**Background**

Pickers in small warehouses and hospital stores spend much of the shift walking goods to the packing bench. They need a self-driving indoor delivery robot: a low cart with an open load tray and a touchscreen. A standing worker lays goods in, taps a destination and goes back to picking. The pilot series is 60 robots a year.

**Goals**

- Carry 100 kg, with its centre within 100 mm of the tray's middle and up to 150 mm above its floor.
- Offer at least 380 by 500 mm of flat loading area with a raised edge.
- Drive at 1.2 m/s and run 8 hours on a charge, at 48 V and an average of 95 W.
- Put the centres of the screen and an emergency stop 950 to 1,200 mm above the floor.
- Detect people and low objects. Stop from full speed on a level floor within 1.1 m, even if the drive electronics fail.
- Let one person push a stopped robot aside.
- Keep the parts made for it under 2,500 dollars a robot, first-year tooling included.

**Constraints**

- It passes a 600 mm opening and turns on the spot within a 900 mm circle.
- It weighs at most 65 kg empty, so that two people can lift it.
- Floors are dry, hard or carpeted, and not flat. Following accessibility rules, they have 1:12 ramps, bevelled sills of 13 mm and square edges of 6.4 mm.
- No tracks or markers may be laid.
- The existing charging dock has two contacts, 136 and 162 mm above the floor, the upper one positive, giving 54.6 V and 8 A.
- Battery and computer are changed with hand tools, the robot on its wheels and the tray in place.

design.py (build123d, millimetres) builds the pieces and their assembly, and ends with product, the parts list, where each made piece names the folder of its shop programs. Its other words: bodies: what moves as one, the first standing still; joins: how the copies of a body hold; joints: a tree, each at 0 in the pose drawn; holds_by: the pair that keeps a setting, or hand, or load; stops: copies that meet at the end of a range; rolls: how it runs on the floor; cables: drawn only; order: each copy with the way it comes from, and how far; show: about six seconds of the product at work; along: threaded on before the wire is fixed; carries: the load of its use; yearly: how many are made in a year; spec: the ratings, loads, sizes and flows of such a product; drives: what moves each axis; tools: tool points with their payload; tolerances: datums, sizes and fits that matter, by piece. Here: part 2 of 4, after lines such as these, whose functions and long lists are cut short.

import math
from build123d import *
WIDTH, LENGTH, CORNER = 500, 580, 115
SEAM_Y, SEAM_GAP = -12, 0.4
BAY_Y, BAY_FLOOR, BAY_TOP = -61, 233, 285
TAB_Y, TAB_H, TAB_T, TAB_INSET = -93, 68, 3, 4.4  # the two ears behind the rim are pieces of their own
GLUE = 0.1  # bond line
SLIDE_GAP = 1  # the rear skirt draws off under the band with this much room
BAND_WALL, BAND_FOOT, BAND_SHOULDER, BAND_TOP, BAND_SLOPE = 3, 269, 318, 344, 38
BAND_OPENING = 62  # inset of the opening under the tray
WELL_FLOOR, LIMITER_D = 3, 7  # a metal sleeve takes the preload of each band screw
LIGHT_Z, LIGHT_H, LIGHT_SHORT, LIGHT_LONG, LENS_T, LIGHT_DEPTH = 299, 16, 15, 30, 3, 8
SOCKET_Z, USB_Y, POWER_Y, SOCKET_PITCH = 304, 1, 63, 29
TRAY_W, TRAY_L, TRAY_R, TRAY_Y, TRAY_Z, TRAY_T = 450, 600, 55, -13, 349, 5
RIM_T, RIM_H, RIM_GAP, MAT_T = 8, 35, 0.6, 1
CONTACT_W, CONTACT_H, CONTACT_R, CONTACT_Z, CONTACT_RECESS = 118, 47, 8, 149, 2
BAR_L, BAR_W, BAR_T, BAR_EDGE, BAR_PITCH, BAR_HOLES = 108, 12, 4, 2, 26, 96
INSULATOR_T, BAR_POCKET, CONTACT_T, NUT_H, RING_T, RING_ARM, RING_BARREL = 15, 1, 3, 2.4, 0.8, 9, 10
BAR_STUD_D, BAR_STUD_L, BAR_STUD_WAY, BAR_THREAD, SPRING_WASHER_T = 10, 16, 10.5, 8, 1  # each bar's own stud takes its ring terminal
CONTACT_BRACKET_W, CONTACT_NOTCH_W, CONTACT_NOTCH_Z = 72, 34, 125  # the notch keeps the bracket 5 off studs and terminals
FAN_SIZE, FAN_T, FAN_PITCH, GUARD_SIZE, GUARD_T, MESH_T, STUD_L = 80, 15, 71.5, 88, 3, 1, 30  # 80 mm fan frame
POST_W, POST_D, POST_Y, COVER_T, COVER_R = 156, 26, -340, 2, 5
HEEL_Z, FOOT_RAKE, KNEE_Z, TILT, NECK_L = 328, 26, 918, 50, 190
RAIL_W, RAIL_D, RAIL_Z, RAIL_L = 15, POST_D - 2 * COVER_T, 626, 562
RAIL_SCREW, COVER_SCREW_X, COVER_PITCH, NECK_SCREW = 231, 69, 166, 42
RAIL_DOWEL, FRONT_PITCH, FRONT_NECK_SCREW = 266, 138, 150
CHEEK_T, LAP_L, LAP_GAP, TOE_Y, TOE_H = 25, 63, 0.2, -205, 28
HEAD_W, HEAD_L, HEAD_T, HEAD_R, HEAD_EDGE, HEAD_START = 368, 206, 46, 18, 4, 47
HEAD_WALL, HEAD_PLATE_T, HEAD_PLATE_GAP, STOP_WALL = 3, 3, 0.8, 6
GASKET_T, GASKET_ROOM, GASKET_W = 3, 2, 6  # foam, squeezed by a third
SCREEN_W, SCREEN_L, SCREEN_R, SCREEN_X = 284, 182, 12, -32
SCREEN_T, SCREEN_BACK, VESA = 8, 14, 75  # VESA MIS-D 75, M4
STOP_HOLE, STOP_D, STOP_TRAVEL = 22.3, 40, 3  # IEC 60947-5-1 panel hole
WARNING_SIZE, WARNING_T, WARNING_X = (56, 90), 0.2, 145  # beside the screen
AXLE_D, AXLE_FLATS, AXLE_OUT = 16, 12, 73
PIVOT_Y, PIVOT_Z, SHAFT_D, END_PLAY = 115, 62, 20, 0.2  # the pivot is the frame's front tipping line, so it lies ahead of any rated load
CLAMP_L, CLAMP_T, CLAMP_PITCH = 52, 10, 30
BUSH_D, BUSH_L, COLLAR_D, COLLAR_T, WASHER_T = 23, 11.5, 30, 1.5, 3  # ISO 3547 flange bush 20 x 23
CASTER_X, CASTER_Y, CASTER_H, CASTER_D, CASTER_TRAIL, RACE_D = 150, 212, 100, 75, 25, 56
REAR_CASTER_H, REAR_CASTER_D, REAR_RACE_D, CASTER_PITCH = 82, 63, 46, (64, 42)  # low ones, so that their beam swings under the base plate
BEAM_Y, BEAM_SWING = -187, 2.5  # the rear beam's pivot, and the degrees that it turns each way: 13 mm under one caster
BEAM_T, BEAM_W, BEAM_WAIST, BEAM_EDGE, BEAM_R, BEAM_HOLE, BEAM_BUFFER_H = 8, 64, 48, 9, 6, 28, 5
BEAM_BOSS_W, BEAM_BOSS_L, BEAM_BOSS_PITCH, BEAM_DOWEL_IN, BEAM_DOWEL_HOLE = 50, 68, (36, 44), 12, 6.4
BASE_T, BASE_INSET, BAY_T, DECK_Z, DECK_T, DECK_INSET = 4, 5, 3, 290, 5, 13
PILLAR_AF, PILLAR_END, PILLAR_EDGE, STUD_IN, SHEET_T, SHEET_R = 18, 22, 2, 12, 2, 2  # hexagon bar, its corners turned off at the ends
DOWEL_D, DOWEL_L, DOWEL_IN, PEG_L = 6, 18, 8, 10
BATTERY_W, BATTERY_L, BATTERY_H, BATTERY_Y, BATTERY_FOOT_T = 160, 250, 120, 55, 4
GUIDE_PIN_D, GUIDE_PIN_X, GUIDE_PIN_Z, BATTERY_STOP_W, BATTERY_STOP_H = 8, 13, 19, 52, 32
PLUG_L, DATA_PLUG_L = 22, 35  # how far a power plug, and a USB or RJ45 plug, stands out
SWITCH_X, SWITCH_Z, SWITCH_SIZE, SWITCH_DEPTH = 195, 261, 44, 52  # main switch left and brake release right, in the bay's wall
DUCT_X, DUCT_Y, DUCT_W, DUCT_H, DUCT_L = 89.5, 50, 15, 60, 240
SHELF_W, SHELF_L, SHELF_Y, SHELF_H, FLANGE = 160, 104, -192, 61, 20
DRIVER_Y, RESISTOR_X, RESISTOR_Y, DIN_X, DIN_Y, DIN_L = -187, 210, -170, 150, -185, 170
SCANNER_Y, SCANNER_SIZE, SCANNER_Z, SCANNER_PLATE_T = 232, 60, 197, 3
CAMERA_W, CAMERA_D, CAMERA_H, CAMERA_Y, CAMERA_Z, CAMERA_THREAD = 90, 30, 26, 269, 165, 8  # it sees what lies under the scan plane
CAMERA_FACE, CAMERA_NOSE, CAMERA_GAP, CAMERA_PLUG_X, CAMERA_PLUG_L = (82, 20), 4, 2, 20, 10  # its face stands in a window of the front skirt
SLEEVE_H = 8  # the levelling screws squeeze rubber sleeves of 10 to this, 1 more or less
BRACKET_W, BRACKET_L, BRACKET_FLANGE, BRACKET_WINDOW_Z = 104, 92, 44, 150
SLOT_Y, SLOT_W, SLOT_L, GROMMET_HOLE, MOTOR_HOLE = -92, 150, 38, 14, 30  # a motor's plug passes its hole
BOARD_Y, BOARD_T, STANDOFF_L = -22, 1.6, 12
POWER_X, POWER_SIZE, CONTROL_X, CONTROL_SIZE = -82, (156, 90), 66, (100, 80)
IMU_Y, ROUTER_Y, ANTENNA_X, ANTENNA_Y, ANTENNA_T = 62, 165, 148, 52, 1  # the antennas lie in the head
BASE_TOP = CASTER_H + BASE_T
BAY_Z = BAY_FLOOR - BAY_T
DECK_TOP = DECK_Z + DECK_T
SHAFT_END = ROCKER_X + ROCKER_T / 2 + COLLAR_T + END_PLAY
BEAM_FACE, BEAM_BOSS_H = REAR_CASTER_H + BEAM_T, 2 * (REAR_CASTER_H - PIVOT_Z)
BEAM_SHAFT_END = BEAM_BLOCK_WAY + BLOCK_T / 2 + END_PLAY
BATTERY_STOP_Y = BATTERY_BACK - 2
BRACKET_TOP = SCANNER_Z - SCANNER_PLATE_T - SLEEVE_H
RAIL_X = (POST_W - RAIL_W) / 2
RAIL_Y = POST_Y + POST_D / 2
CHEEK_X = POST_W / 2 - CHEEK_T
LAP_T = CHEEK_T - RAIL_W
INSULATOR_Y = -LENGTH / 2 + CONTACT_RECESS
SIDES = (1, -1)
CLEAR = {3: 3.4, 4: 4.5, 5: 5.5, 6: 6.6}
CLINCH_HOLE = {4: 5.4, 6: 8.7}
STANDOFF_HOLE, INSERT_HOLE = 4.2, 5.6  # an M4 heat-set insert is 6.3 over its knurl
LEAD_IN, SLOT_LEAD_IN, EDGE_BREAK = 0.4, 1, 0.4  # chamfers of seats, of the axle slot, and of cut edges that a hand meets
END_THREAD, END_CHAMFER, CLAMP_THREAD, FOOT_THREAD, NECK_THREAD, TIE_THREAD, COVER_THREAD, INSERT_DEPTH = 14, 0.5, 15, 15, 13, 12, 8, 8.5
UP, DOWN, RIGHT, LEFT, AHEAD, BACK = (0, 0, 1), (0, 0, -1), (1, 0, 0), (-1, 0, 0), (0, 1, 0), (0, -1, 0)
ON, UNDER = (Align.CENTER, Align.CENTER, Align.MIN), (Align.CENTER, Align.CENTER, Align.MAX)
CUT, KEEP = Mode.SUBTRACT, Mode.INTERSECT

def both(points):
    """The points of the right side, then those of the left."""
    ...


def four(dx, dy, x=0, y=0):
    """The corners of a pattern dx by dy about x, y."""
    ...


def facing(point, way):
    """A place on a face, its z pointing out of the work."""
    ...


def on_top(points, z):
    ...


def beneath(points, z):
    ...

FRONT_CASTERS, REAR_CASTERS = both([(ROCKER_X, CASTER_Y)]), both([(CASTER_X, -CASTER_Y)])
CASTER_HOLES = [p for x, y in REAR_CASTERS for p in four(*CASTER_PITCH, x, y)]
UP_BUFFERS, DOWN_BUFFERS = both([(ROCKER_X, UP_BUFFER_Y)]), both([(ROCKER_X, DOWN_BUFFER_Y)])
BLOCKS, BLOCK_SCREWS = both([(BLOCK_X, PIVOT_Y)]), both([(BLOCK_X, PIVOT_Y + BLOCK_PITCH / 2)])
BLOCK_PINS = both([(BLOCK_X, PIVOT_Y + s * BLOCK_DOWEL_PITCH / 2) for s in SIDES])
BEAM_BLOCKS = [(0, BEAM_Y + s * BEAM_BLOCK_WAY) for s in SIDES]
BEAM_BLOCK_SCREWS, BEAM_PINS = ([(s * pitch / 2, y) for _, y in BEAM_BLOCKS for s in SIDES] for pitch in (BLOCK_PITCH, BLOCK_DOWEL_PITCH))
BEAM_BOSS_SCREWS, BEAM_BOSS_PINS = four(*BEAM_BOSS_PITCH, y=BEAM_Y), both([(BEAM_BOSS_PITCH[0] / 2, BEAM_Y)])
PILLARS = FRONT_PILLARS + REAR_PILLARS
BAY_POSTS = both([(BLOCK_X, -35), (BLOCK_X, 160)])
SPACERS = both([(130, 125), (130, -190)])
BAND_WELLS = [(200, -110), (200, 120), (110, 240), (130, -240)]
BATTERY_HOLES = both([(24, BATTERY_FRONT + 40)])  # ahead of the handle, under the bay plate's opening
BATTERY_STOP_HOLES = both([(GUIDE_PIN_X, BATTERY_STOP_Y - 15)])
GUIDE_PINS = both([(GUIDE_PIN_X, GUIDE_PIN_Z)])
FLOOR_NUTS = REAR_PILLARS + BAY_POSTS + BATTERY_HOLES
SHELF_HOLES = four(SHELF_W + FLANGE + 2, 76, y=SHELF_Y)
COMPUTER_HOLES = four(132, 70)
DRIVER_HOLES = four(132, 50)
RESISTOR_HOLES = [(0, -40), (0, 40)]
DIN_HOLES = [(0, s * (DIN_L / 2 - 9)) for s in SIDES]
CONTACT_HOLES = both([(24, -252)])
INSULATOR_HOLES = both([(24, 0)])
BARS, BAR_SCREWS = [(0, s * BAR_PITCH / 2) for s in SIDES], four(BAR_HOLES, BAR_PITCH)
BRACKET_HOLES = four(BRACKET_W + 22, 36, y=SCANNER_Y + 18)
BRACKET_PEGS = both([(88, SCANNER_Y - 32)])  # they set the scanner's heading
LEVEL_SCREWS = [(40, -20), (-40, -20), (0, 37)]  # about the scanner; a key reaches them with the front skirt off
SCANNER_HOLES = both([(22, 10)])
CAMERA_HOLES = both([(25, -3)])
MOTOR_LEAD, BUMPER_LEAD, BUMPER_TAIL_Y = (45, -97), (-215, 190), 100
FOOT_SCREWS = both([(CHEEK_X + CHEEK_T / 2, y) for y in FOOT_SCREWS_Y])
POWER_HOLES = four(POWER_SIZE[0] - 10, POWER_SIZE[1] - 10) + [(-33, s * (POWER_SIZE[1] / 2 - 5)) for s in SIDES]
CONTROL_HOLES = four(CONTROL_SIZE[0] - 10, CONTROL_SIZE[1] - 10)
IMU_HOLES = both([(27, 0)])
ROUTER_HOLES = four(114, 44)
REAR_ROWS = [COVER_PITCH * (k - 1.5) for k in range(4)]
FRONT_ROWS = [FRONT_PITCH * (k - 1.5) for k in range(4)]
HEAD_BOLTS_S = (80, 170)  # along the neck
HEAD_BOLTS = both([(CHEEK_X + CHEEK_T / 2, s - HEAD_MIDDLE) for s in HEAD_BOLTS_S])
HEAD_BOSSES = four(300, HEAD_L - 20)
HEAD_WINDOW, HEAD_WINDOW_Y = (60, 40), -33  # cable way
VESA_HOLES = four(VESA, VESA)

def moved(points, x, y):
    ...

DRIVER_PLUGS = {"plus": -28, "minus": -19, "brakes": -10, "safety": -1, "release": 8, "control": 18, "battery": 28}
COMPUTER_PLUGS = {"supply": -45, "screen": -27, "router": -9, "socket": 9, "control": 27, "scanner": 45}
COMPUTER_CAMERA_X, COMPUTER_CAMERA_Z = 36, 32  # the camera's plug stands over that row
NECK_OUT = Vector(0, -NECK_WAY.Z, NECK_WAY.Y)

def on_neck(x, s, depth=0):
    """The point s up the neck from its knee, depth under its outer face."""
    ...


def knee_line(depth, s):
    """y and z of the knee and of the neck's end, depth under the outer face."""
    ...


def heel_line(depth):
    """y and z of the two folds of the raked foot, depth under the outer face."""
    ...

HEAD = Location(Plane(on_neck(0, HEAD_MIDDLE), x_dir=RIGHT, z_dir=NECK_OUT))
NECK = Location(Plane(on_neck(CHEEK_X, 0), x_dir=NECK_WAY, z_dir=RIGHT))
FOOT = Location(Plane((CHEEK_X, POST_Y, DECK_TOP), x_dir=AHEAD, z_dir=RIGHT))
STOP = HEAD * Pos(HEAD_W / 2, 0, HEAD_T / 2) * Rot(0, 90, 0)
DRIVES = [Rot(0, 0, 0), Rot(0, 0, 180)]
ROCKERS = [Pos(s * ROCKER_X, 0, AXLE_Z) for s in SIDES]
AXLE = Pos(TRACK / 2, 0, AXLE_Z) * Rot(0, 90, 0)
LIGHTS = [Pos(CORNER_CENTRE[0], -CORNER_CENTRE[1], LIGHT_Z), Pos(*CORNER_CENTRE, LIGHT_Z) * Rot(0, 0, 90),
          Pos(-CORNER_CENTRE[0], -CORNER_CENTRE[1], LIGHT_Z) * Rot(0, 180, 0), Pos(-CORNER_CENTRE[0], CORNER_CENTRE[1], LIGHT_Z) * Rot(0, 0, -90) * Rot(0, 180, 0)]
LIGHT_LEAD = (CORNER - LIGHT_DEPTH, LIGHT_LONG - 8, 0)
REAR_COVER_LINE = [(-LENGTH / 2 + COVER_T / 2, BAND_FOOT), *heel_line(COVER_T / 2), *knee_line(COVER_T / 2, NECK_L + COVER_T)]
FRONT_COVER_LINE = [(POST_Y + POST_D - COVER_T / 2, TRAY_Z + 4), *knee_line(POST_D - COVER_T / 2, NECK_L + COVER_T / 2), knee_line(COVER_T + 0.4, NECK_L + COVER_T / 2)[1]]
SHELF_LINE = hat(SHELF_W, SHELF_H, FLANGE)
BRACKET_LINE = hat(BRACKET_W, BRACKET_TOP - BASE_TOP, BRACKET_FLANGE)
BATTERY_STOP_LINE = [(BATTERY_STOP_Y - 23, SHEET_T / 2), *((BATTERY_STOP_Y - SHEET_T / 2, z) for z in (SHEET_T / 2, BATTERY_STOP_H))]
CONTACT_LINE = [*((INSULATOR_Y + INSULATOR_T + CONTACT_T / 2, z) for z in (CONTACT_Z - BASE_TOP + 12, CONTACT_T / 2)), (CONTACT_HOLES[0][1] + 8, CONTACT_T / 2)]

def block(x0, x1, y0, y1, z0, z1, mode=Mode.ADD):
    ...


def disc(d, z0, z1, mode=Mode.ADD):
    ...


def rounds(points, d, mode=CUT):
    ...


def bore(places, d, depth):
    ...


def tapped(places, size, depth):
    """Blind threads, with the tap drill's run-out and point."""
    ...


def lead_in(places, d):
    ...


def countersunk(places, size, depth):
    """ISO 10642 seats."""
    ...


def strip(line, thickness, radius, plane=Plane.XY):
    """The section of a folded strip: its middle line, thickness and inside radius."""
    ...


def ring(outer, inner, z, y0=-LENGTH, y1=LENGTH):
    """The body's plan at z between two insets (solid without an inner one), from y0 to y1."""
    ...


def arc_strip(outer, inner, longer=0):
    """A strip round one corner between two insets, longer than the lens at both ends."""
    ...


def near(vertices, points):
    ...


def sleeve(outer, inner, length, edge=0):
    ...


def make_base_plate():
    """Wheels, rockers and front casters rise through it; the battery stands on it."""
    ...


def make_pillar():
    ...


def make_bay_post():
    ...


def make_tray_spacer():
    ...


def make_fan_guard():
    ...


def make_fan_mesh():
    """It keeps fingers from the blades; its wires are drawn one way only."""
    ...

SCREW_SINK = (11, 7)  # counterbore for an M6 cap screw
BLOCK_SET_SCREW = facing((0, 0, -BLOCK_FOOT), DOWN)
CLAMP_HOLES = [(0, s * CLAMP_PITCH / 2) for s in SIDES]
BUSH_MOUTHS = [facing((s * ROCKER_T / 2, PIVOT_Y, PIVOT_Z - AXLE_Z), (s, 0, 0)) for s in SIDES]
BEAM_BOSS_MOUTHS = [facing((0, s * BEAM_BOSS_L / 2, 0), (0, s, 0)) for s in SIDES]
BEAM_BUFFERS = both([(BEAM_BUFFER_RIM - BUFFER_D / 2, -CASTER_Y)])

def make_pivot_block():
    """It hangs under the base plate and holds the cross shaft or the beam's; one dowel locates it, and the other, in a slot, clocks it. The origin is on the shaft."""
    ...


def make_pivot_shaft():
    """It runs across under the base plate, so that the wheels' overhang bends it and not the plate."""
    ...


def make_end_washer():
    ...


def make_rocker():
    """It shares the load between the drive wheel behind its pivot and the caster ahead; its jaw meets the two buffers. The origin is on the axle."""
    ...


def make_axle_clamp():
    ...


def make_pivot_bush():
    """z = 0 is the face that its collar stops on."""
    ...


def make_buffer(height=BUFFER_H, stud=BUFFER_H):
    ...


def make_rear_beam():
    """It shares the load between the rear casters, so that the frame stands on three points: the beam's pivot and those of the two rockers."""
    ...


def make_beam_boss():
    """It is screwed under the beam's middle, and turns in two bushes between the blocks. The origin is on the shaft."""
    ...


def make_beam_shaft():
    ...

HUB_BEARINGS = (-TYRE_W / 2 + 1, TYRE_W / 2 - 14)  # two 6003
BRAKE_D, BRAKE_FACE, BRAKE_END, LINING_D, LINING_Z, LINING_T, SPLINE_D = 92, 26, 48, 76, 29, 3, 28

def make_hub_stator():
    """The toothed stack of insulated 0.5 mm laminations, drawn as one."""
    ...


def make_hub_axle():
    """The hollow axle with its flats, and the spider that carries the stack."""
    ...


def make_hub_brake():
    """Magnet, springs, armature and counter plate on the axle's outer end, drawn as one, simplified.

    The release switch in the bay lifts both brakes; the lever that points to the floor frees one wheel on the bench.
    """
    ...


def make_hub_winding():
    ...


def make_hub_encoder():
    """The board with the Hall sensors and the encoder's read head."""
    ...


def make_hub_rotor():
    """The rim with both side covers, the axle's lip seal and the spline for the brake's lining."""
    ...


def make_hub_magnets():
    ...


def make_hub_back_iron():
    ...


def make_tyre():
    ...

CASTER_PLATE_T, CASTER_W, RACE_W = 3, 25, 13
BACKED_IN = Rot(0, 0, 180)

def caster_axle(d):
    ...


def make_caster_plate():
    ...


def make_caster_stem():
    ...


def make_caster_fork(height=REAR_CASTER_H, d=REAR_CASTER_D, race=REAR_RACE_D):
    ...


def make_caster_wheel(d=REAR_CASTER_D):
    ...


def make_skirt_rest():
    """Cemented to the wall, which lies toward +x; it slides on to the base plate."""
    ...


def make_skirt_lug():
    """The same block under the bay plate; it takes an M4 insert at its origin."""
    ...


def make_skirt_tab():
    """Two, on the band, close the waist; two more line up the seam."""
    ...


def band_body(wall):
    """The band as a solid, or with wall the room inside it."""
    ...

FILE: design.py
def band_half():
    """The right half of the band, with the rooms of its two lights."""
    with BuildPart() as part:
        add(band_body(0))
        add(band_body(BAND_WALL), mode=CUT)
        extrude(ring(BAND_OPENING, None, BAND_SHOULDER), BAND_TOP, mode=CUT)
        with BuildSketch(Plane.YZ) as step:  # the lower edge rises over the scanner bay
            edge = [(TAB_Y + 6, BAND_FOOT), (TAB_Y + 18, BAY_TOP)]
            Polygon((TAB_Y - 10, BAND_FOOT), (TAB_Y - 10, 0), (LENGTH, 0), (LENGTH, BAY_TOP), edge[1], edge[0], align=None)
            fillet(near(step.vertices(), edge[1:]), 22)
            fillet(near(step.vertices(), edge[:1]), 6)
        extrude(amount=WIDTH, both=True, mode=CUT)
        block(WIDTH / 2 - TAB_INSET + GLUE, WIDTH / 2 - 1, TAB_Y, BAY_Y, BAY_TOP + 1, BAY_Z + SLIDE_GAP + TAB_H)  # the ear's pad
        for place in LIGHTS[:2]:
            extrude(place * arc_strip(1, LIGHT_DEPTH + 2.5, 3), LIGHT_H / 2 + 3, both=True)
            extrude(place * arc_strip(-1, LENS_T + 0.1, 0.3), LIGHT_H / 2 + 0.3, both=True, mode=CUT)
            extrude(place * arc_strip(1, LIGHT_DEPTH, -2), LIGHT_H / 2 - 2, both=True, mode=CUT)
            bore([place * facing(LIGHT_LEAD, RIGHT)], 5, 3)
        with Locations(*BAND_WELLS):  # screw wells down to the deck
            disc(15, DECK_TOP, BAND_TOP - 1)
            disc(10, DECK_TOP + WELL_FLOOR, BAND_TOP, CUT)
            disc(LIMITER_D, DECK_TOP, BAND_TOP, CUT)
        block(-WIDTH, SEAM_GAP / 2, -LENGTH, LENGTH, 0, TRAY_Z, CUT)  # the halves meet at the front
        block(-WIDTH, POST_W / 2 + 2, -LENGTH, 0, 0, TRAY_Z, CUT)
    return part.part


def socket_place(y):
    """On the inside of the band's right wall: x runs forward, z outward."""
    return Location(Plane((WIDTH / 2 - BAND_WALL, y, SOCKET_Z), x_dir=AHEAD, z_dir=RIGHT))


SOCKET_HOLES = both([(SOCKET_PITCH / 2, 0)])
SOCKET_SCREWS = [socket_place(y) * p for y in (USB_Y, POWER_Y) for p in on_top(SOCKET_HOLES, BAND_WALL)]


def make_right_band():
    with BuildPart() as part:
        add(band_half())
        bore(SOCKET_SCREWS, 3.6, BAND_WALL)
        with Locations(socket_place(USB_Y)):
            block(-7.7, 7.7, -4, 4, 0, BAND_WALL, CUT)
        with Locations(socket_place(POWER_Y)):
            disc(13.6, 0, BAND_WALL, CUT)
    return part.part


def make_left_band():
    with BuildPart() as part:
        add(mirror(band_half(), Plane.YZ, mode=Mode.PRIVATE))
    return part.part


def make_light_lens():
    with BuildPart() as part:
        extrude(arc_strip(0, LENS_T), LIGHT_H / 2, both=True)
    return part.part


def make_led_tape():
    with BuildPart() as part:
        extrude(arc_strip(LIGHT_DEPTH - 0.6, LIGHT_DEPTH, -3), 5, both=True)
        with PolarLocations(CORNER - LIGHT_DEPTH + 1.1, 11, start_angle=-90, angular_range=90, endpoint=True):
            Box(1.6, 5, 5)
    return part.part


def flanged_socket():
    with BuildPart() as part:
        with BuildSketch():
            SlotCenterToCenter(SOCKET_PITCH, 11)
            rounds(SOCKET_HOLES, 3)
        extrude(amount=-8)
        block(-10, 10, -7, 7, -26, 0)
    return part.part


def make_usb_socket():
    """USB type A: a mouth of 12.5 x 5.1."""
    with BuildPart() as part:
        add(flanged_socket())
        block(-7.3, 7.3, -3.6, 3.6, 0, BAND_WALL)
        block(-6.25, 6.25, -2.55, 2.55, -7, BAND_WALL, CUT)
        block(-5.5, 5.5, 0.2, 2, -7, BAND_WALL - 1)
    return part.part


def make_power_button():
    """A touch button: nothing in it moves."""
    with BuildPart() as part:
        add(flanged_socket())
        disc(13, 0, BAND_WALL + 1.5)
        chamfer(part.edges().group_by(Axis.Z)[-1], 1)
        disc(8, BAND_WALL + 1, BAND_WALL + 1.5, CUT)
    return part.part


# ---------------------------------------------------------------- tray
TRAY_HOLES = moved(SPACERS, 0, -TRAY_Y)


def make_tray_floor():
    with BuildPart() as part:
        with BuildSketch():
            RectangleRounded(TRAY_W, TRAY_L, TRAY_R)
        extrude(amount=TRAY_T)
        countersunk(on_top(TRAY_HOLES, TRAY_T), 6, TRAY_T)
    return part.part


def make_tray_rim():
    """A hoop of flat bar; its ends meet at the post."""
    with BuildPart() as part:
        with BuildSketch():
            RectangleRounded(TRAY_W, TRAY_L, TRAY_R)
            RectangleRounded(TRAY_W - 2 * RIM_T, TRAY_L - 2 * RIM_T, TRAY_R - RIM_T, mode=CUT)
            with Locations((0, -TRAY_L / 2)):
                Rectangle(RIM_GAP, 4 * RIM_T, mode=CUT)
        extrude(amount=RIM_H)
    return part.part


def make_tray_mat():
    """It leaves room for the weld bead along the rim."""
    with BuildPart() as part:
        with BuildSketch():
            RectangleRounded(TRAY_W - 2 * RIM_T - 12, TRAY_L - 2 * RIM_T - 12, TRAY_R - RIM_T - 6)
        extrude(amount=MAT_T)
    return part.part


# ---------------------------------------------------------------- post
RAIL_SINKS = [facing((RAIL_W / 2, 0, z), RIGHT) for z in (-RAIL_SCREW, 0, RAIL_SCREW)]
RAIL_DOWELS = [facing((-RAIL_W / 2, 0, s * RAIL_DOWEL), LEFT) for s in SIDES]
RAIL_TAPS = [facing((COVER_SCREW_X - RAIL_X, s * RAIL_D / 2, z), (0, s, 0)) for s, rows in ((-1, REAR_ROWS), (1, FRONT_ROWS)) for z in rows]
NECK_TAPS = [facing(on_neck(COVER_SCREW_X, NECK_SCREW, COVER_T), NECK_OUT), facing(on_neck(COVER_SCREW_X, FRONT_NECK_SCREW, POST_D - COVER_T), -NECK_OUT)]
NECK_BOLTS = [facing(on_neck(CHEEK_X + CHEEK_T / 2, s, COVER_T), NECK_OUT) for s in HEAD_BOLTS_S]
FOOT_BOLTS = beneath(FOOT_SCREWS[:2], DECK_TOP)
REAR_COVER_SCREWS = ([facing((s * COVER_SCREW_X, POST_Y, RAIL_Z + z), BACK) for s in SIDES for z in REAR_ROWS]
                     + [facing(on_neck(s * COVER_SCREW_X, NECK_SCREW), NECK_OUT) for s in SIDES])
FRONT_COVER_SCREWS = ([facing((s * COVER_SCREW_X, POST_Y + POST_D, RAIL_Z + z), AHEAD) for s in SIDES for z in FRONT_ROWS]
                      + [facing(on_neck(s * COVER_SCREW_X, FRONT_NECK_SCREW, POST_D), -NECK_OUT) for s in SIDES])
TIE_L, TIE_WAY_D = POST_W - 2 * RAIL_W, 16  # the plugs pass
TIE_WAYS = [facing((x, 0, s * RAIL_D / 2), (0, 0, s)) for s in SIDES for x in (-20, 0, 20)]
TIE_ENDS = [facing((s * TIE_L / 2, 0, 0), (s, 0, 0)) for s in SIDES]


def within(frame, places):
    return [frame.inverse() * p for p in places]


def lap_holes(frame, way):
    """The screw's and the dowel's place on the lap of a foot (way -1) or a neck (way 1)."""
    return within(frame, [facing((CHEEK_X + LAP_T, RAIL_Y, RAIL_Z + way * z), RIGHT) for z in (RAIL_SCREW, RAIL_DOWEL)])


def make_post_rail():
    with BuildPart() as part:
        Box(RAIL_W, RAIL_D, RAIL_L)
        bore(RAIL_SINKS, CLEAR[6], RAIL_W)
        bore(RAIL_SINKS, *SCREW_SINK)
        bore(RAIL_DOWELS, DOWEL_D + 0.02, DOWEL_IN + 2)
        lead_in(RAIL_DOWELS, DOWEL_D + 0.02)
        tapped(RAIL_TAPS, 3, COVER_THREAD)
    return part.part


def make_post_tie():
    with BuildPart() as part:
        Box(TIE_L, RAIL_D, RAIL_D)
        bore(TIE_WAYS, TIE_WAY_D, RAIL_D)
        lead_in(TIE_WAYS, TIE_WAY_D)
        tapped(TIE_ENDS, 6, TIE_THREAD)
    return part.part


def cheek(frame, corners, radii, way):
    """A foot or neck of the right side: a plate of the post's side view, half-lapped to the rail."""
    side = Plane(frame.inverse() * Plane.YZ.offset(CHEEK_X).location)
    shoulder = RAIL_Z + way * (RAIL_L / 2 + LAP_GAP)
    with BuildPart() as part:
        with BuildSketch(side) as view:
            Polygon(*corners, align=None)
            for corner, radius in zip(corners, radii):
                fillet(near(view.vertices(), [corner]), radius)
        extrude(amount=CHEEK_T, dir=UP)
        with BuildSketch(side.offset(LAP_T)):
            with Locations((RAIL_Y, shoulder - way * LAP_L)):
                Rectangle(4 * POST_D, 2 * LAP_L)
        extrude(amount=RAIL_W, dir=UP, mode=CUT)
        screw, dowel = lap_holes(frame, way)
        bore([screw], 6, LAP_T)
        bore([dowel], DOWEL_D - 0.02, LAP_T)
        lead_in([dowel], DOWEL_D - 0.02)
    return part.part


def make_right_post_foot():
    rear, front, top = RAIL_Y - RAIL_D / 2, RAIL_Y + RAIL_D / 2, RAIL_Z - RAIL_L / 2 - LAP_GAP
    fold, heel = heel_line(COVER_T + 0.3)
    corners = [(fold[0], DECK_TOP), (TOE_Y, DECK_TOP), (TOE_Y, DECK_TOP + TOE_H), (TOE_Y - 40, top - 1), (front, top - 1),
               (front, top + LAP_L), (rear, top + LAP_L), (rear, heel[1]), fold]
    with BuildPart() as part:
        add(cheek(FOOT, corners, (1, 2, 8, 8, 6.5, 4, 4, COVER_R, COVER_R + COVER_T), -1))
        tapped(within(FOOT, FOOT_BOLTS), 6, FOOT_THREAD)
    return part.part


def make_right_post_neck():
    low = RAIL_Z + RAIL_L / 2 + LAP_GAP - LAP_L
    outer, inner = knee_line(COVER_T, NECK_L - 0.4), knee_line(POST_D - COVER_T, NECK_L - 0.4)
    corners = [(outer[0][0], low), (inner[0][0], low), *inner, *reversed(outer)]
    with BuildPart() as part:
        add(cheek(NECK, corners, (4, 4, COVER_R + COVER_T, COVER_R, 1, COVER_R), 1))
        tapped(within(NECK, NECK_TAPS), 3, COVER_THREAD)
        tapped(within(NECK, NECK_BOLTS), 6, NECK_THREAD)
    return part.part


def make_left_post_foot():
    with BuildPart() as part:
        add(mirror(make_right_post_foot(), Plane.XY, mode=Mode.PRIVATE))
    return part.part


def make_left_post_neck():
    with BuildPart() as part:
        add(mirror(make_right_post_neck(), Plane.XY, mode=Mode.PRIVATE))
    return part.part


def make_rear_post_cover():
    with BuildPart() as part:
        extrude(strip(REAR_COVER_LINE, COVER_T, COVER_R, Plane.YZ), POST_W / 2, both=True)
        bore(REAR_COVER_SCREWS, 3.8, COVER_T)
        bore([HEAD * p for p in on_top(HEAD_BOLTS, 0)], 7.2, COVER_T)
        with BuildSketch(Plane(HEAD)):
            with Locations((0, HEAD_WINDOW_Y)):
                RectangleRounded(*HEAD_WINDOW, 8)
        extrude(amount=-COVER_T, mode=CUT)
    return part.part


def make_front_post_cover():
    with BuildPart() as part:
        extrude(strip(FRONT_COVER_LINE, COVER_T, COVER_R, Plane.YZ), POST_W / 2, both=True)
        bore(FRONT_COVER_SCREWS, 3.8, COVER_T)
    return part.part


# ---------------------------------------------------------------- head, from the middle of its back
SCREEN_Z = HEAD_T - SCREEN_T
WELL_Z = SCREEN_Z - GASKET_ROOM
RETAINER_W, RETAINER_T = 100, 3
RETAINER_Z = SCREEN_Z - SCREEN_BACK - RETAINER_T


def make_head_shell():
    inner_w, inner_l = HEAD_W - 2 * HEAD_WALL, HEAD_L - 2 * HEAD_WALL
    with BuildPart() as part:
        with BuildSketch():
            RectangleRounded(HEAD_W, HEAD_L, HEAD_R)
        extrude(amount=HEAD_T)
        fillet(part.edges().group_by(Axis.Z)[-1], HEAD_EDGE)
        with BuildSketch():
            RectangleRounded(inner_w, inner_l, HEAD_R - HEAD_WALL)
        extrude(amount=HEAD_T - HEAD_WALL, mode=CUT)
        with BuildSketch(Plane.XY.offset(WELL_Z - HEAD_WALL)):  # the screen's well
            with Locations((SCREEN_X, 0)):
                RectangleRounded(SCREEN_W + 6, SCREEN_L + 6, SCREEN_R + 3)
        extrude(amount=HEAD_T - WELL_Z + 1)
        block(HEAD_W / 2 - STOP_WALL, HEAD_W / 2 - 1, -35, 35, HEAD_PLATE_T + 1, HEAD_T - 2)  # bears a blow on the stop button
        for s in SIDES:  # ribs that the retainer bears on
            for x in (SCREEN_X - VESA / 2, SCREEN_X + VESA / 2):
                block(x - 2, x + 2, s * (SCREEN_L / 2 - 5), s * (inner_l / 2 + 1), RETAINER_Z + RETAINER_T, WELL_Z - 1)
        for x, y in HEAD_BOSSES:
            block(x - 1.5, x + 1.5, y, math.copysign(inner_l / 2 + 1, y), HEAD_PLATE_T, HEAD_T - 2)
        with Locations(*HEAD_BOSSES):
            disc(10, HEAD_PLATE_T, HEAD_T - 2)
        bore(beneath(HEAD_BOSSES, HEAD_PLATE_T), 4, 7.5)
        with BuildSketch(Plane.XY.offset(WELL_Z)):
            with Locations((SCREEN_X, 0)):
                RectangleRounded(SCREEN_W + 0.8, SCREEN_L + 0.8, SCREEN_R + 0.4)
        extrude(amount=HEAD_T - WELL_Z, mode=CUT)
        with BuildSketch(Plane.XY.offset(WELL_Z)):
            with Locations((SCREEN_X, 0)):
                RectangleRounded(SCREEN_W - 2 * GASKET_W, SCREEN_L - 2 * GASKET_W, SCREEN_R - GASKET_W)
        extrude(amount=-HEAD_WALL, mode=CUT)
        bore([HEAD.inverse() * STOP], STOP_HOLE, STOP_WALL)
    return part.part


def make_lean_warning():
    """A printed label on the head's face: whoever leans on the head can tip the robot."""
    with BuildPart() as part:
        with BuildSketch():
            RectangleRounded(*WARNING_SIZE, 4)
        extrude(amount=WARNING_T)
    return part.part


def make_screen_gasket():
    with BuildPart() as part:
        with BuildSketch():
            RectangleRounded(SCREEN_W, SCREEN_L, SCREEN_R)
            RectangleRounded(SCREEN_W - 2 * GASKET_W, SCREEN_L - 2 * GASKET_W, SCREEN_R - GASKET_W, mode=CUT)
        extrude(amount=GASKET_T)
    return part.part


def make_head_plate():
    inset = HEAD_WALL + HEAD_PLATE_GAP
    with BuildPart() as part:
        with BuildSketch():
            RectangleRounded(HEAD_W - 2 * inset, HEAD_L - 2 * inset, HEAD_R - inset)
            rounds(HEAD_BOSSES, 3.8)
            rounds(HEAD_BOLTS, CLEAR[6])
            with Locations((0, HEAD_WINDOW_Y)):
                RectangleRounded(*HEAD_WINDOW, 8, mode=CUT)
        extrude(amount=HEAD_PLATE_T)
    return part.part


def make_screen_retainer():
    with BuildPart() as part:
        with BuildSketch():
            RectangleRounded(RETAINER_W, HEAD_L - 2 * HEAD_WALL - 4, 5)
            rounds(VESA_HOLES, CLEAR[4])
            Circle(25, mode=CUT)
        extrude(amount=RETAINER_T)
    return part.part


def make_touchscreen():
    with BuildPart() as part:
        with BuildSketch():
            RectangleRounded(SCREEN_W, SCREEN_L, SCREEN_R)
        extrude(amount=SCREEN_T)
        with BuildSketch(Plane.XY.offset(SCREEN_T)):
            RectangleRounded(SCREEN_W - 4, SCREEN_L - 4, SCREEN_R - 2)
        extrude(amount=-1.5, mode=CUT)
        with BuildSketch():
            RectangleRounded(250, 160, 6)
        extrude(amount=-SCREEN_BACK)
        block(75, 105, -48, -18, -SCREEN_BACK - 14, -SCREEN_BACK)  # its sockets
        bore(beneath(VESA_HOLES, -SCREEN_BACK), 4, 10)
    return part.part


def make_screen_glass():
    with BuildPart() as part:
        with BuildSketch():
            RectangleRounded(SCREEN_W - 6.4, SCREEN_L - 6.4, SCREEN_R - 3.2)
        extrude(amount=1.5)
    return part.part


def make_stop_switch():
    """Bezel, M22 barrel and contact block; z = 0 is the panel's face."""
    with BuildPart() as part:
        disc(30, 0, 4)
        chamfer(part.edges().group_by(Axis.Z)[-1], 1)
        disc(22, -16, 0)
        disc(20, -44, -16)
        disc(14.1, -12, 4, CUT)
        disc(17, -12, -4, CUT)
    return part.part


def make_stop_button():
    with BuildPart() as part:
        disc(STOP_D, 4 + STOP_TRAVEL, 15)
        fillet(part.edges().group_by(Axis.Z)[-1], 4)
        disc(14, -6, 4 + STOP_TRAVEL)
        disc(16.8, -6, -4)
    return part.part


def make_rotary_switch():
    """Barrel and contact block; z = 0 is the wall's face."""
    with BuildPart() as part:
        Box(SWITCH_SIZE, SWITCH_SIZE, SWITCH_DEPTH, align=UNDER)
        fillet(part.edges().filter_by(Axis.Z), 5)
        disc(22, 0, BAY_T + 7)
        disc(6.1, -4, BAY_T + 7, CUT)
        disc(9, -6, -3.9, CUT)
    return part.part


def make_switch_knob():
    with BuildPart() as part:
        disc(20, BAY_T + 7.2, BAY_T + 10)
        block(-2.5, 2.5, -9, 9, BAY_T + 10, BAY_T + 22)
        disc(6, -5.9, BAY_T + 7.2)
        disc(8.8, -5.9, -4)
    return part.part


def make_panel_nut():
    with BuildPart() as part:
        with BuildSketch():
            RegularPolygon(12.5, 6, major_radius=False)
            Circle(11, mode=CUT)
        extrude(amount=4)
    return part.part

# ---------------------------------------------------------------- brackets and charging contact
def make_battery_stop():
    """The battery's two guide pins run into its grommets."""
    with BuildPart() as part:
        extrude(strip(BATTERY_STOP_LINE, SHEET_T, SHEET_R, Plane.YZ), BATTERY_STOP_W / 2, both=True)
        bore(on_top(BATTERY_STOP_HOLES, SHEET_T), 5.5, SHEET_T)
        bore([facing((x, BATTERY_STOP_Y, z), AHEAD) for x, z in GUIDE_PINS], GROMMET_HOLE, SHEET_T)
    return part.part


def make_shelf():
    with BuildPart() as part:
        extrude(strip(SHELF_LINE, SHEET_T, SHEET_R, Plane.XZ), SHELF_L / 2, both=True)
        bore(on_top(moved(SHELF_HOLES, 0, -SHELF_Y), SHEET_T), 5.5, SHEET_T)
        bore(on_top(COMPUTER_HOLES, SHELF_H), CLINCH_HOLE[4], SHEET_T)
    return part.part


BRACKET_NUTS = on_top(LEVEL_SCREWS, BRACKET_TOP - BASE_TOP)
SCANNER_WAY = (40, 20, -14)  # width, length and place of the opening under the scanner's plugs


def make_scanner_bracket():
    """It slides in from the front until the ends of its two slots meet their pegs. The camera hangs inside it."""
    height = BRACKET_TOP - BASE_TOP
    with BuildPart() as part:
        extrude(strip(BRACKET_LINE, SHEET_T, SHEET_R, Plane.XZ), BRACKET_L / 2, both=True)
        bore(on_top(moved(BRACKET_HOLES, 0, -SCANNER_Y), SHEET_T), 5.5, SHEET_T)
        with BuildSketch():
            with Locations(*moved(BRACKET_PEGS, 0, DOWEL_D / 2 - 15 - SCANNER_Y)):
                RectangleRounded(DOWEL_D + 2, 30, 1.5)
        extrude(amount=SHEET_T, mode=CUT)
        bore(BRACKET_NUTS, CLINCH_HOLE[4], SHEET_T)
        bore(on_top(moved(CAMERA_HOLES, 0, CAMERA_Y - SCANNER_Y), height), CLEAR[4], SHEET_T)
        with BuildSketch(Plane.XY.offset(height)):
            with Locations((0, SCANNER_WAY[2])):
                RectangleRounded(*SCANNER_WAY[:2], 5)
        extrude(amount=-SHEET_T, mode=CUT)
        with BuildSketch(Plane.YZ):
            with Locations((SCANNER_WAY[2], BRACKET_WINDOW_Z - BASE_TOP)):
                RectangleRounded(30, 30, 8)
        extrude(amount=BRACKET_W, both=True, mode=CUT)
    return part.part


def make_scanner_plate():
    with BuildPart() as part:
        with BuildSketch():
            with Locations((0, 7)):
                RectangleRounded(96, 76, 6)
            rounds(LEVEL_SCREWS, 4.8)
            rounds(SCANNER_HOLES, CLEAR[3])
            with Locations((0, SCANNER_WAY[2])):
                RectangleRounded(*SCANNER_WAY[:2], 5, mode=CUT)
        extrude(amount=SCANNER_PLATE_T)
    return part.part


def make_contact_bracket():
    with BuildPart() as part:
        extrude(strip(CONTACT_LINE, CONTACT_T, CONTACT_T, Plane.YZ), CONTACT_BRACKET_W / 2, both=True)
        with BuildSketch(Plane.XZ):
            with Locations((0, CONTACT_NOTCH_Z - BASE_TOP + CONTACT_H / 2)):
                RectangleRounded(CONTACT_NOTCH_W, CONTACT_H, 4)
        extrude(amount=LENGTH, mode=CUT)
        bore(on_top(CONTACT_HOLES, CONTACT_T), 5.2, CONTACT_T)
        bore([facing((x, INSULATOR_Y + INSULATOR_T + CONTACT_T, CONTACT_Z - BASE_TOP), AHEAD) for x, _ in INSULATOR_HOLES], CLEAR[4], CONTACT_T)
    return part.part


def make_contact_insulator():
    with BuildPart() as part:
        with BuildSketch():
            RectangleRounded(CONTACT_W - 2, CONTACT_H - 2, CONTACT_R - 1)
        extrude(amount=-INSULATOR_T)
        with BuildSketch():
            with Locations(*BARS):
                SlotOverall(BAR_L + 0.4, BAR_W + 0.4)
        extrude(amount=-BAR_POCKET, mode=CUT)
        bore(on_top(BAR_SCREWS, 0), CLEAR[3], INSULATOR_T)
        bore(on_top(BARS, 0), BAR_STUD_WAY, INSULATOR_T)
        bore(beneath(INSULATOR_HOLES, -INSULATOR_T), INSERT_HOLE, INSERT_DEPTH)
    return part.part


def make_contact_bar():
    """The current leaves by its own stud, which passes through the insulator; the two screws only keep it in its pocket."""
    with BuildPart() as part:
        with BuildSketch():
            SlotOverall(BAR_L, BAR_W)
        extrude(amount=BAR_T)
        fillet(part.edges().group_by(Axis.Z)[-1], BAR_EDGE)
        countersunk(on_top(both([(BAR_HOLES / 2, 0)]), BAR_T), 3, BAR_T)
        disc(BAR_STUD_D, -BAR_STUD_L, 0)
        chamfer(part.edges().group_by(Axis.Z)[0], LEAD_IN)
        tapped(beneath([(0, 0)], -BAR_STUD_L), 4, BAR_THREAD)
    return part.part


# ---------------------------------------------------------------- boards
def bare_board(size, holes):
    with BuildPart() as part:
        with BuildSketch():
            Rectangle(*size)
            rounds(holes, 3.2)
        extrude(amount=BOARD_T)
    return part.part


def make_power_board():
    return bare_board(POWER_SIZE, POWER_HOLES)


def make_control_board():
    return bare_board(CONTROL_SIZE, CONTROL_HOLES)


# ---------------------------------------------------------------- bought electrics
def flanged_case(width, length, height, flange, holes, fins=0):
    """A case on a mounting plate 3 thick."""
    with BuildPart() as part:
        with BuildSketch():
            RectangleRounded(width, length, 3)
        extrude(amount=height)
        with BuildSketch():
            RectangleRounded(*flange, 3)
            rounds(holes, 4.8)
        extrude(amount=3)
        if fins:
            with Locations((0, 0, height)), GridLocations(width / (fins + 1), 1, fins, 1):
                Box(width / (fins + 1) / 2, length, 7, align=UNDER, mode=CUT)
    return part.part


def make_battery():
    """A slide-in pack: guide pins behind; foot, handle and plugs in front. The plugs are drawn as mated."""
    front = BATTERY_L / 2
    with BuildPart() as part:
        Box(BATTERY_W, BATTERY_L, BATTERY_H, align=ON)
        fillet(part.edges(), 4)
        with Locations(*[facing((x, -front, z), BACK) for x, z in GUIDE_PINS]):
            disc(GUIDE_PIN_D, 0, 8)
            with Locations((0, 0, 8)):
                Cone(GUIDE_PIN_D / 2, 2, 4, align=ON)
        block(-36, 36, 0, BATTERY_HOLES[0][1] - BATTERY_Y + 10, 0, BATTERY_FOOT_T)
        bore(on_top(moved(BATTERY_HOLES, 0, -BATTERY_Y), BATTERY_FOOT_T), 7, BATTERY_FOOT_T)
        with BuildSketch(Plane.XY.offset(48)):
            with Locations((0, front)):
                RectangleRounded(94, 60, 12)
                RectangleRounded(82, 48, 6, mode=CUT)
        extrude(amount=12)
        block(-76, -56, front, front + PLUG_L, 76, 104)  # discharge
        block(56, 76, front, front + PLUG_L, 90, 104)  # charge
        block(56, 70, front, front + PLUG_L, 70, 82)  # CAN
    return part.part


def make_servo_driver():
    """Its plugs are drawn as mated."""
    with BuildPart() as part:
        add(flanged_case(120, 80, 33, (143, 80), DRIVER_HOLES, 11))
        block(-56, 56, 40, 44, 13, 33)
        for x, width in [*((x, 8) for x in DRIVER_PLUGS.values()), *((s * MOTOR_LEAD[0], 20) for s in SIDES)]:
            block(x - width / 2, x + width / 2, 44, 44 + PLUG_L, 15, 31)
    return part.part


def make_computer():
    """Its plugs are drawn as mated."""
    with BuildPart() as part:
        add(flanged_case(120, 110, 46, (143, 90), COMPUTER_HOLES, 13))
        block(-54, 54, 55, 57, 8, 26)
        for x in COMPUTER_PLUGS.values():
            block(x - 7, x + 7, 57, 57 + DATA_PLUG_L, 11, 23)
        block(COMPUTER_CAMERA_X - 7, COMPUTER_CAMERA_X + 7, 55, 57 + DATA_PLUG_L, COMPUTER_CAMERA_Z - 4, COMPUTER_CAMERA_Z + 4)
    return part.part


def make_router():
    with BuildPart() as part:
        add(flanged_case(100, 70, 26, (126, 60), ROUTER_HOLES))
        with Locations(*[facing((x, -35, 16), BACK) for x in (26, 40)]):  # the antennas' SMA sockets
            disc(8, 0, 12)
    return part.part


def make_antenna():
    with BuildPart() as part:
        Box(15, 50, ANTENNA_T, align=UNDER)
    return part.part


def make_inertial_sensor():
    return flanged_case(42, 36, 18, (66, 24), IMU_HOLES)


def make_braking_resistor():
    return flanged_case(28, 68, 22, (22, 92), RESISTOR_HOLES, 3)


def make_scanner():
    with BuildPart() as part:
        with BuildSketch():
            RectangleRounded(SCANNER_SIZE, SCANNER_SIZE, 6)
        extrude(amount=46)
        block(-16, 16, SCANNER_WAY[2] - 6, SCANNER_WAY[2] + 6, -8, 0)  # its plugs
        bore(beneath(SCANNER_HOLES, 0), 3, 7)
    return part.part


def make_scanner_window():
    with BuildPart() as part:
        Cone(28, 24, 40, align=ON)
        fillet(part.edges().group_by(Axis.Z)[-1], 4)
    return part.part


CAMERA_TOP = BRACKET_TOP - SHEET_T - CAMERA_Z


def make_obstacle_camera():
    """It looks along +y, its lens between two lamps, and hangs by two bosses. Its plugs are drawn as mated."""
    with BuildPart() as part:
        Box(CAMERA_W, CAMERA_D, CAMERA_H)
        fillet(part.edges().filter_by(Axis.Y), 4)
        with BuildSketch(Plane.XZ):
            RectangleRounded(*CAMERA_FACE, 4)
        extrude(amount=-CAMERA_D / 2 - CAMERA_NOSE)
        bore([facing((x, CAMERA_D / 2 + CAMERA_NOSE, 0), AHEAD) for x in (-24, 0, 24)], 12, 1)
        with Locations(*CAMERA_HOLES):
            disc(10, 0, CAMERA_TOP)
        bore(on_top(CAMERA_HOLES, CAMERA_TOP), 4, CAMERA_THREAD)
        with Locations(*[facing((s * CAMERA_PLUG_X, -CAMERA_D / 2, 0), BACK) for s in SIDES]):
            disc(10, 0, CAMERA_PLUG_L)
    return part.part


def make_fan():
    with BuildPart() as part:
        with BuildSketch():
            RectangleRounded(FAN_SIZE, FAN_SIZE, 4)
            Circle(38, mode=CUT)
            rounds(four(FAN_PITCH, FAN_PITCH), 4.3)
        extrude(amount=FAN_T)
        disc(30, 0, FAN_T - 1)
        with PolarLocations(26, 4):
            Box(26, 4, 2, align=ON)
        with PolarLocations(25, 7), Locations(Pos(0, 0, FAN_T / 2 + 1) * Rot(32, 0, 0)):
            Box(22, 17, 1)
    return part.part


def make_din_rail():
    """EN 60715 top-hat rail, 35 x 7.5."""
    with BuildPart() as part:
        with BuildSketch(Plane.XZ):
            half = [(13.5, 0), (13.5, 6.5), (17.5, 6.5), (17.5, 7.5), (12.5, 7.5), (12.5, 1)]
            Polygon(*half, *[(-x, z) for x, z in reversed(half)], align=None)
        extrude(amount=DIN_L / 2, both=True)
        bore(on_top(DIN_HOLES, 1), 5.2, 1)
    return part.part


def rail_device(width, height):
    """A DIN 43880 case that clips on the rail; z = 0 is the rail's face."""
    with BuildPart() as part:
        block(-38, 38, -width / 2, width / 2, 0, 46)
        block(-22.5, 22.5, -width / 2, width / 2, 46, height)
        for s in SIDES:
            block(s * 17.6, s * 21, -width / 2, width / 2, -2.5, 0)
            block(s * 17, s * 21, -width / 2, width / 2, -2.5, -1)
    return part.part


# Width and height of each case; the rail's side and the place along it of each copy
RAIL_CASES = {"Fuse holder": (17.5, 62), "Release fuse holder": (8, 62), "Control fuse holder": (17.5, 62), "Contactor": (35.5, 62), "Safety relay": (45, 92),
              "Charge fuse holder": (17.5, 62), "Blocking diode": (35.5, 62)}
RAIL_DEVICES = {"Fuse holder-1": (-1, 75), "Release fuse holder-1": (-1, 61.5), "Control fuse holder-1": (-1, 48.5), "Contactor-1": (-1, 21.5),
                "Contactor-2": (-1, -14.5), "Safety relay-1": (-1, -55), "Charge fuse holder-1": (1, 25), "Blocking diode-1": (1, -15)}
DIN_TOP = BASE_TOP + 7.5


def edge_grommet(width, length, panel):
    with BuildPart() as part:
        with BuildSketch():
            RectangleRounded(width, length, 8)
        extrude(amount=panel)
        for z in (-1.5, panel):
            with BuildSketch(Plane.XY.offset(z)):
                RectangleRounded(width + 3, length + 3, 9.5)
            extrude(amount=1.5)
        with BuildSketch():
            RectangleRounded(width - 4, length - 4, 6)
        extrude(amount=2 * panel, both=True, mode=CUT)
    return part.part


def grommet(hole, inner, panel=BASE_T):
    """It grips what passes. Those for cables are split, and go in after the plug has passed the hole."""
    with BuildPart() as part:
        disc(hole, 0, panel)
        disc(hole + 1.6, -1.5, 0)
        disc(hole + 1.6, panel, panel + 1.5)
        disc(inner, -2, panel + 2, CUT)
    return part.part


def make_wiring_duct():
    """With its lid on; the slots in its walls are left out."""
    with BuildPart() as part:
        Box(DUCT_W, DUCT_L, DUCT_H, align=ON)
        block(1 - DUCT_W / 2, DUCT_W / 2 - 1, -DUCT_L, DUCT_L, 1, DUCT_H - 1, CUT)
    return part.part


def make_ring_terminal():
    with BuildPart() as part:
        with BuildSketch():
            SlotCenterPoint((RING_ARM / 2, 0), (0, 0), 8)
            Circle(2.15, mode=CUT)
        extrude(amount=-RING_T)
        with Locations((RING_ARM, 0)):
            disc(5, -RING_BARREL, 0)
    return part.part


# ---------------------------------------------------------------- standard fasteners
def screw(name):
    """An ISO 4762, 7380, 4026 or 10642 screw by its catalogue name."""
    kind, size = name.split(",")[0].split()
    d, length = (int(v) for v in size[1:].split("x"))
    with BuildPart() as part:
        disc(d, -length, 0)
        if kind == "ISO4762":
            top, key = d, {3: 2.5, 4: 3, 6: 5}[d]
            disc({3: 5.5, 4: 7, 6: 10}[d], 0, top)
            chamfer(part.edges().group_by(Axis.Z)[-1], d / 12)
        elif kind == "ISO7380":
            top, key = 0.55 * d, {3: 2, 4: 2.5, 6: 4}[d]
            radius = {3: 5.7, 4: 7.6, 6: 10.5}[d] / 2
            with BuildSketch(Plane.XZ):
                with BuildLine():
                    Polyline((0.42 * d, top), (0, top), (0, 0), (radius, 0), (radius, d / 12))
                    RadiusArc((radius, d / 12), (0.42 * d, top), -1.3 * d)
                make_face()
            revolve(axis=Axis.Z)
        elif kind == "ISO4026":
            top, key = 0, d / 2
        else:
            top, key = 0, {3: 2, 6: 4}[d]
            Cone(d / 2, 1.12 * d, 0.62 * d, align=UNDER)
        with BuildSketch(Plane.XY.offset(top)):
            RegularPolygon(key / 2, 6, major_radius=False)
        extrude(amount=-0.4 * d, mode=CUT)
    return part.part


def make_terminal_screw():
    """M4 x 8 with a captive conical spring washer, drawn pressed flat; z = 0 is the washer's underside."""
    with BuildPart() as part:
        with Locations((0, 0, SPRING_WASHER_T)):
            add(screw("ISO4762 M4x8"))
        disc(9, 0, SPRING_WASHER_T)
    return part.part


def make_lock_nut():
    """M3, with the collar of its nylon insert."""
    with BuildPart() as part:
        with BuildSketch():
            RegularPolygon(2.75, 6, major_radius=False)
        extrude(amount=NUT_H)
        disc(5.2, 0, 4)
        disc(3, 0, 4, CUT)
    return part.part


def clinch_nut(size):
    with BuildPart() as part:
        disc({4: 7.9, 6: 11}[size], 0, size - 2)
        disc(CLINCH_HOLE[size], -0.9, 0)
        disc(size, -1, size, CUT)
    return part.part


def insert(size, hole):
    """As melted in: its knurl is drawn at the hole's size."""
    with BuildPart() as part:
        disc(hole, -2 * size, 0)
        disc(size, -2 * size, 0, CUT)
    return part.part


def pin(d, length):
    with BuildPart() as part:
        disc(d, 0, length)
        chamfer(part.edges().filter_by(GeomType.CIRCLE), d / 10)
    return part.part


M3_BUTTON, M4_BUTTON, M6_BUTTON = "ISO7380 M3x8", "ISO7380 M4x8", "ISO7380 M6x12"
M3_CONTACT, M4_LEVEL = "ISO10642 M3x25", "ISO4762 M4x16"
M6_SHORT, M6_CAP, M6_LONG, M6_FLAT = "ISO4762 M6x10", "ISO4762 M6x16", "ISO4762 M6x20", "ISO10642 M6x16"
M6_SET, M6_STUD = "ISO4026 M6x12", "ISO4026 M6x25"

if __name__ == "__main__":
    m3, m4, m6 = screw(M3_BUTTON), screw(M4_BUTTON), screw(M6_CAP)
    m3_contact, m4_level = screw(M3_CONTACT), screw(M4_LEVEL)
    m6_button, m6_short, m6_long, m6_flat = screw(M6_BUTTON), screw(M6_SHORT), screw(M6_LONG), screw(M6_FLAT)
    m6_set, m6_stud = screw(M6_SET), screw(M6_STUD)
    terminal_screw, clinch_m4, clinch_m6, insert_m3, insert_m4 = make_terminal_screw(), clinch_nut(4), clinch_nut(6), insert(3, 4), insert(4, INSERT_HOLE)
    standoff, stud, dowel, peg = sleeve(STANDOFF_HOLE, 3, STANDOFF_L), pin(3, STUD_L), pin(DOWEL_D, DOWEL_L), pin(DOWEL_D, PEG_L)
    pillar, bay_post, spacer = make_pillar(), make_bay_post(), make_tray_spacer()
    pivot_block, rocker, clamp, bush, washer, buffer = make_pivot_block(), make_rocker(), make_axle_clamp(), make_pivot_bush(), make_end_washer(), make_buffer()
    lock_nut, duct, terminal, din_rail, antenna = make_lock_nut(), make_wiring_duct(), make_ring_terminal(), make_din_rail(), make_antenna()
    stator, winding, encoder, rotor, magnets, tyre = make_hub_stator(), make_hub_winding(), make_hub_encoder(), make_hub_rotor(), make_hub_magnets(), make_tyre()
    axle, back_iron = make_hub_axle(), make_hub_back_iron()
    inner_ring, outer_ring, brake, lining = sleeve(22.8, 17, 10), sleeve(35, 22.9, 10), make_hub_brake(), sleeve(LINING_D, SPLINE_D, LINING_T)
    caster_plate, caster_stem, caster_fork, caster_wheel = make_caster_plate(), make_caster_stem(), make_caster_fork(), make_caster_wheel()
    front_fork, front_wheel, beam_buffer = make_caster_fork(CASTER_H, CASTER_D, RACE_D), make_caster_wheel(CASTER_D), make_buffer(BEAM_BUFFER_H, BEAM_T)
    motor_grommet, pin_grommet, level_sleeve = grommet(MOTOR_HOLE, 7), grommet(GROMMET_HOLE, GUIDE_PIN_D, SHEET_T), sleeve(10, 4.2, SLEEVE_H)
    lens, tape, fan, guard, mesh, bar, rail = make_light_lens(), make_led_tape(), make_fan(), make_fan_guard(), make_fan_mesh(), make_contact_bar(), make_post_rail()
    tab, lug, rest, limiter = make_skirt_tab(), make_skirt_lug(), make_skirt_rest(), sleeve(LIMITER_D, 5, WELL_FLOOR)
    switch, knob, panel_nut = make_rotary_switch(), make_switch_knob(), make_panel_nut()
    blocks = on_top(BLOCKS, PIVOT_Z) + [p * Rot(0, 0, 90) for p in on_top(BEAM_BLOCKS, PIVOT_Z)]
    beam_pivot = Pos(0, BEAM_Y, PIVOT_Z)
    shaft_ends = [facing((s * SHAFT_END, PIVOT_Y, PIVOT_Z), (s, 0, 0)) for s in SIDES]
    shaft_ends += [beam_pivot * facing((0, s * BEAM_SHAFT_END, 0), (0, s, 0)) for s in SIDES]
    rails = [Pos(RAIL_X, RAIL_Y, RAIL_Z), Pos(-RAIL_X, RAIL_Y, RAIL_Z) * Rot(0, 180, 0)]
    level_screws = moved(LEVEL_SCREWS, 0, SCANNER_Y)
    clamp_z = -AXLE_FLATS / 2 - CLAMP_T
    fan_z = BAY_Z - GUARD_T - MESH_T - FAN_T
    cases = {name: rail_device(*size) for name, size in RAIL_CASES.items()}
    device = {name: Pos(s * DIN_X, DIN_Y + y, DIN_TOP) * cases[name.split("-")[0]] for name, (s, y) in RAIL_DEVICES.items()}
    assembly = Compound(children=[
        Pos(0, 0, CASTER_H) * make_base_plate(),  # Base plate-1
        *[p * clinch_m6 for p in beneath(FLOOR_NUTS, CASTER_H)],  # Floor nut
        *[p * peg for p in on_top(BRACKET_PEGS, CASTER_H)],  # Bracket peg
        *[p * motor_grommet for p in on_top(both([MOTOR_LEAD]), CASTER_H)],  # Motor grommet
        Pos(*BUMPER_LEAD, CASTER_H) * grommet(GROMMET_HOLE, 3.5),  # Bumper grommet-1
        Pos(0, 0, REAR_CASTER_H) * make_rear_beam(),  # Rear beam-1
        beam_pivot * make_beam_boss(),  # Beam boss-1
        *[p * dowel for p in on_top(BEAM_BOSS_PINS, REAR_CASTER_H - BEAM_DOWEL_IN)],  # Boss dowel
        *[p * m6_long for p in on_top(BEAM_BOSS_SCREWS, BEAM_FACE)],  # Boss screw, thread lock
        *[p * beam_buffer for p in beneath(BEAM_BUFFERS, BEAM_FACE)],  # Beam stop
        beam_pivot * facing((0, -BEAM_SHAFT_END, 0), AHEAD) * make_beam_shaft(),  # Beam shaft-1
        *[Pos(x, y) * caster_plate for x, y in REAR_CASTERS],  # Caster plate
        *[Pos(x, y) * BACKED_IN * caster_fork for x, y in REAR_CASTERS],  # Caster fork
        *[Pos(x, y) * BACKED_IN * caster_axle(REAR_CASTER_D) * caster_wheel for x, y in REAR_CASTERS],  # Caster wheel
        *[p * m6_short for p in beneath(CASTER_HOLES, REAR_CASTER_H - CASTER_PLATE_T)],  # Caster screw, thread lock
        *[p * pivot_block for p in blocks],  # Pivot block
        *[p * dowel for p in on_top(BLOCK_PINS + BEAM_PINS, BASE_TOP - DOWEL_L)],  # Block dowel
        *[p * m6 for p in on_top(BLOCK_SCREWS + BEAM_BLOCK_SCREWS, BASE_TOP)],  # Block screw, thread lock
        *[p * buffer for p in on_top(UP_BUFFERS, CASTER_H) + beneath(DOWN_BUFFERS, BASE_TOP)],  # Bump stop
        *[p * rocker for p in ROCKERS],  # Rocker
        *[p * q * bush for p in ROCKERS for q in BUSH_MOUTHS],  # Pivot bush
        *[beam_pivot * p * bush for p in BEAM_BOSS_MOUTHS],  # Pivot bush
        *[Pos(x, y) * caster_stem for x, y in FRONT_CASTERS],  # Front caster stem
        *[Pos(x, y) * BACKED_IN * front_fork for x, y in FRONT_CASTERS],  # Front caster fork
        *[Pos(x, y) * BACKED_IN * caster_axle(CASTER_D) * front_wheel for x, y in FRONT_CASTERS],  # Front caster wheel
        Pos(-SHAFT_END, PIVOT_Y, PIVOT_Z) * Rot(0, 90, 0) * make_pivot_shaft(),  # Pivot shaft-1
        *[p * BLOCK_SET_SCREW * m6_set for p in blocks],  # Shaft set screw, thread lock
        *[p * washer for p in shaft_ends],  # End washer
        *[p * Pos(0, 0, WASHER_T) * m6_button for p in shaft_ends],  # Shaft screw, thread lock
        *[side * AXLE * axle for side in DRIVES],  # Hub motor axle
        *[side * AXLE * stator for side in DRIVES],  # Hub motor stator
        *[side * AXLE * winding for side in DRIVES],  # Hub motor winding
        *[side * AXLE * encoder for side in DRIVES],  # Hub motor encoder
        *[side * AXLE * brake for side in DRIVES],  # Hub brake
        *[side * AXLE * Pos(0, 0, LINING_Z) * lining for side in DRIVES],  # Hub brake lining
        *[side * AXLE * Pos(0, 0, z) * inner_ring for side in DRIVES for z in HUB_BEARINGS],  # Hub bearing inner ring
        *[side * AXLE * Pos(0, 0, z) * outer_ring for side in DRIVES for z in HUB_BEARINGS],  # Hub bearing outer ring
        *[side * AXLE * rotor for side in DRIVES],  # Hub motor rotor
        *[side * AXLE * back_iron for side in DRIVES],  # Hub motor back iron
        *[side * AXLE * magnets for side in DRIVES],  # Hub motor magnets
        *[side * AXLE * tyre for side in DRIVES],  # Tyre
        *[p * Pos(0, 0, clamp_z) * clamp for p in ROCKERS],  # Axle clamp
        *[p * q * m6_long for p in ROCKERS for q in beneath(CLAMP_HOLES, clamp_z)],  # Clamp screw, thread lock
        *[p * m6_stud for p in on_top(PILLARS + BAY_POSTS, BASE_TOP + STUD_IN)],  # Pillar stud, thread lock
        *[p * pillar for p in on_top(PILLARS, BASE_TOP)],  # Pillar
        *[p * bay_post for p in on_top(BAY_POSTS, BASE_TOP)],  # Bay post
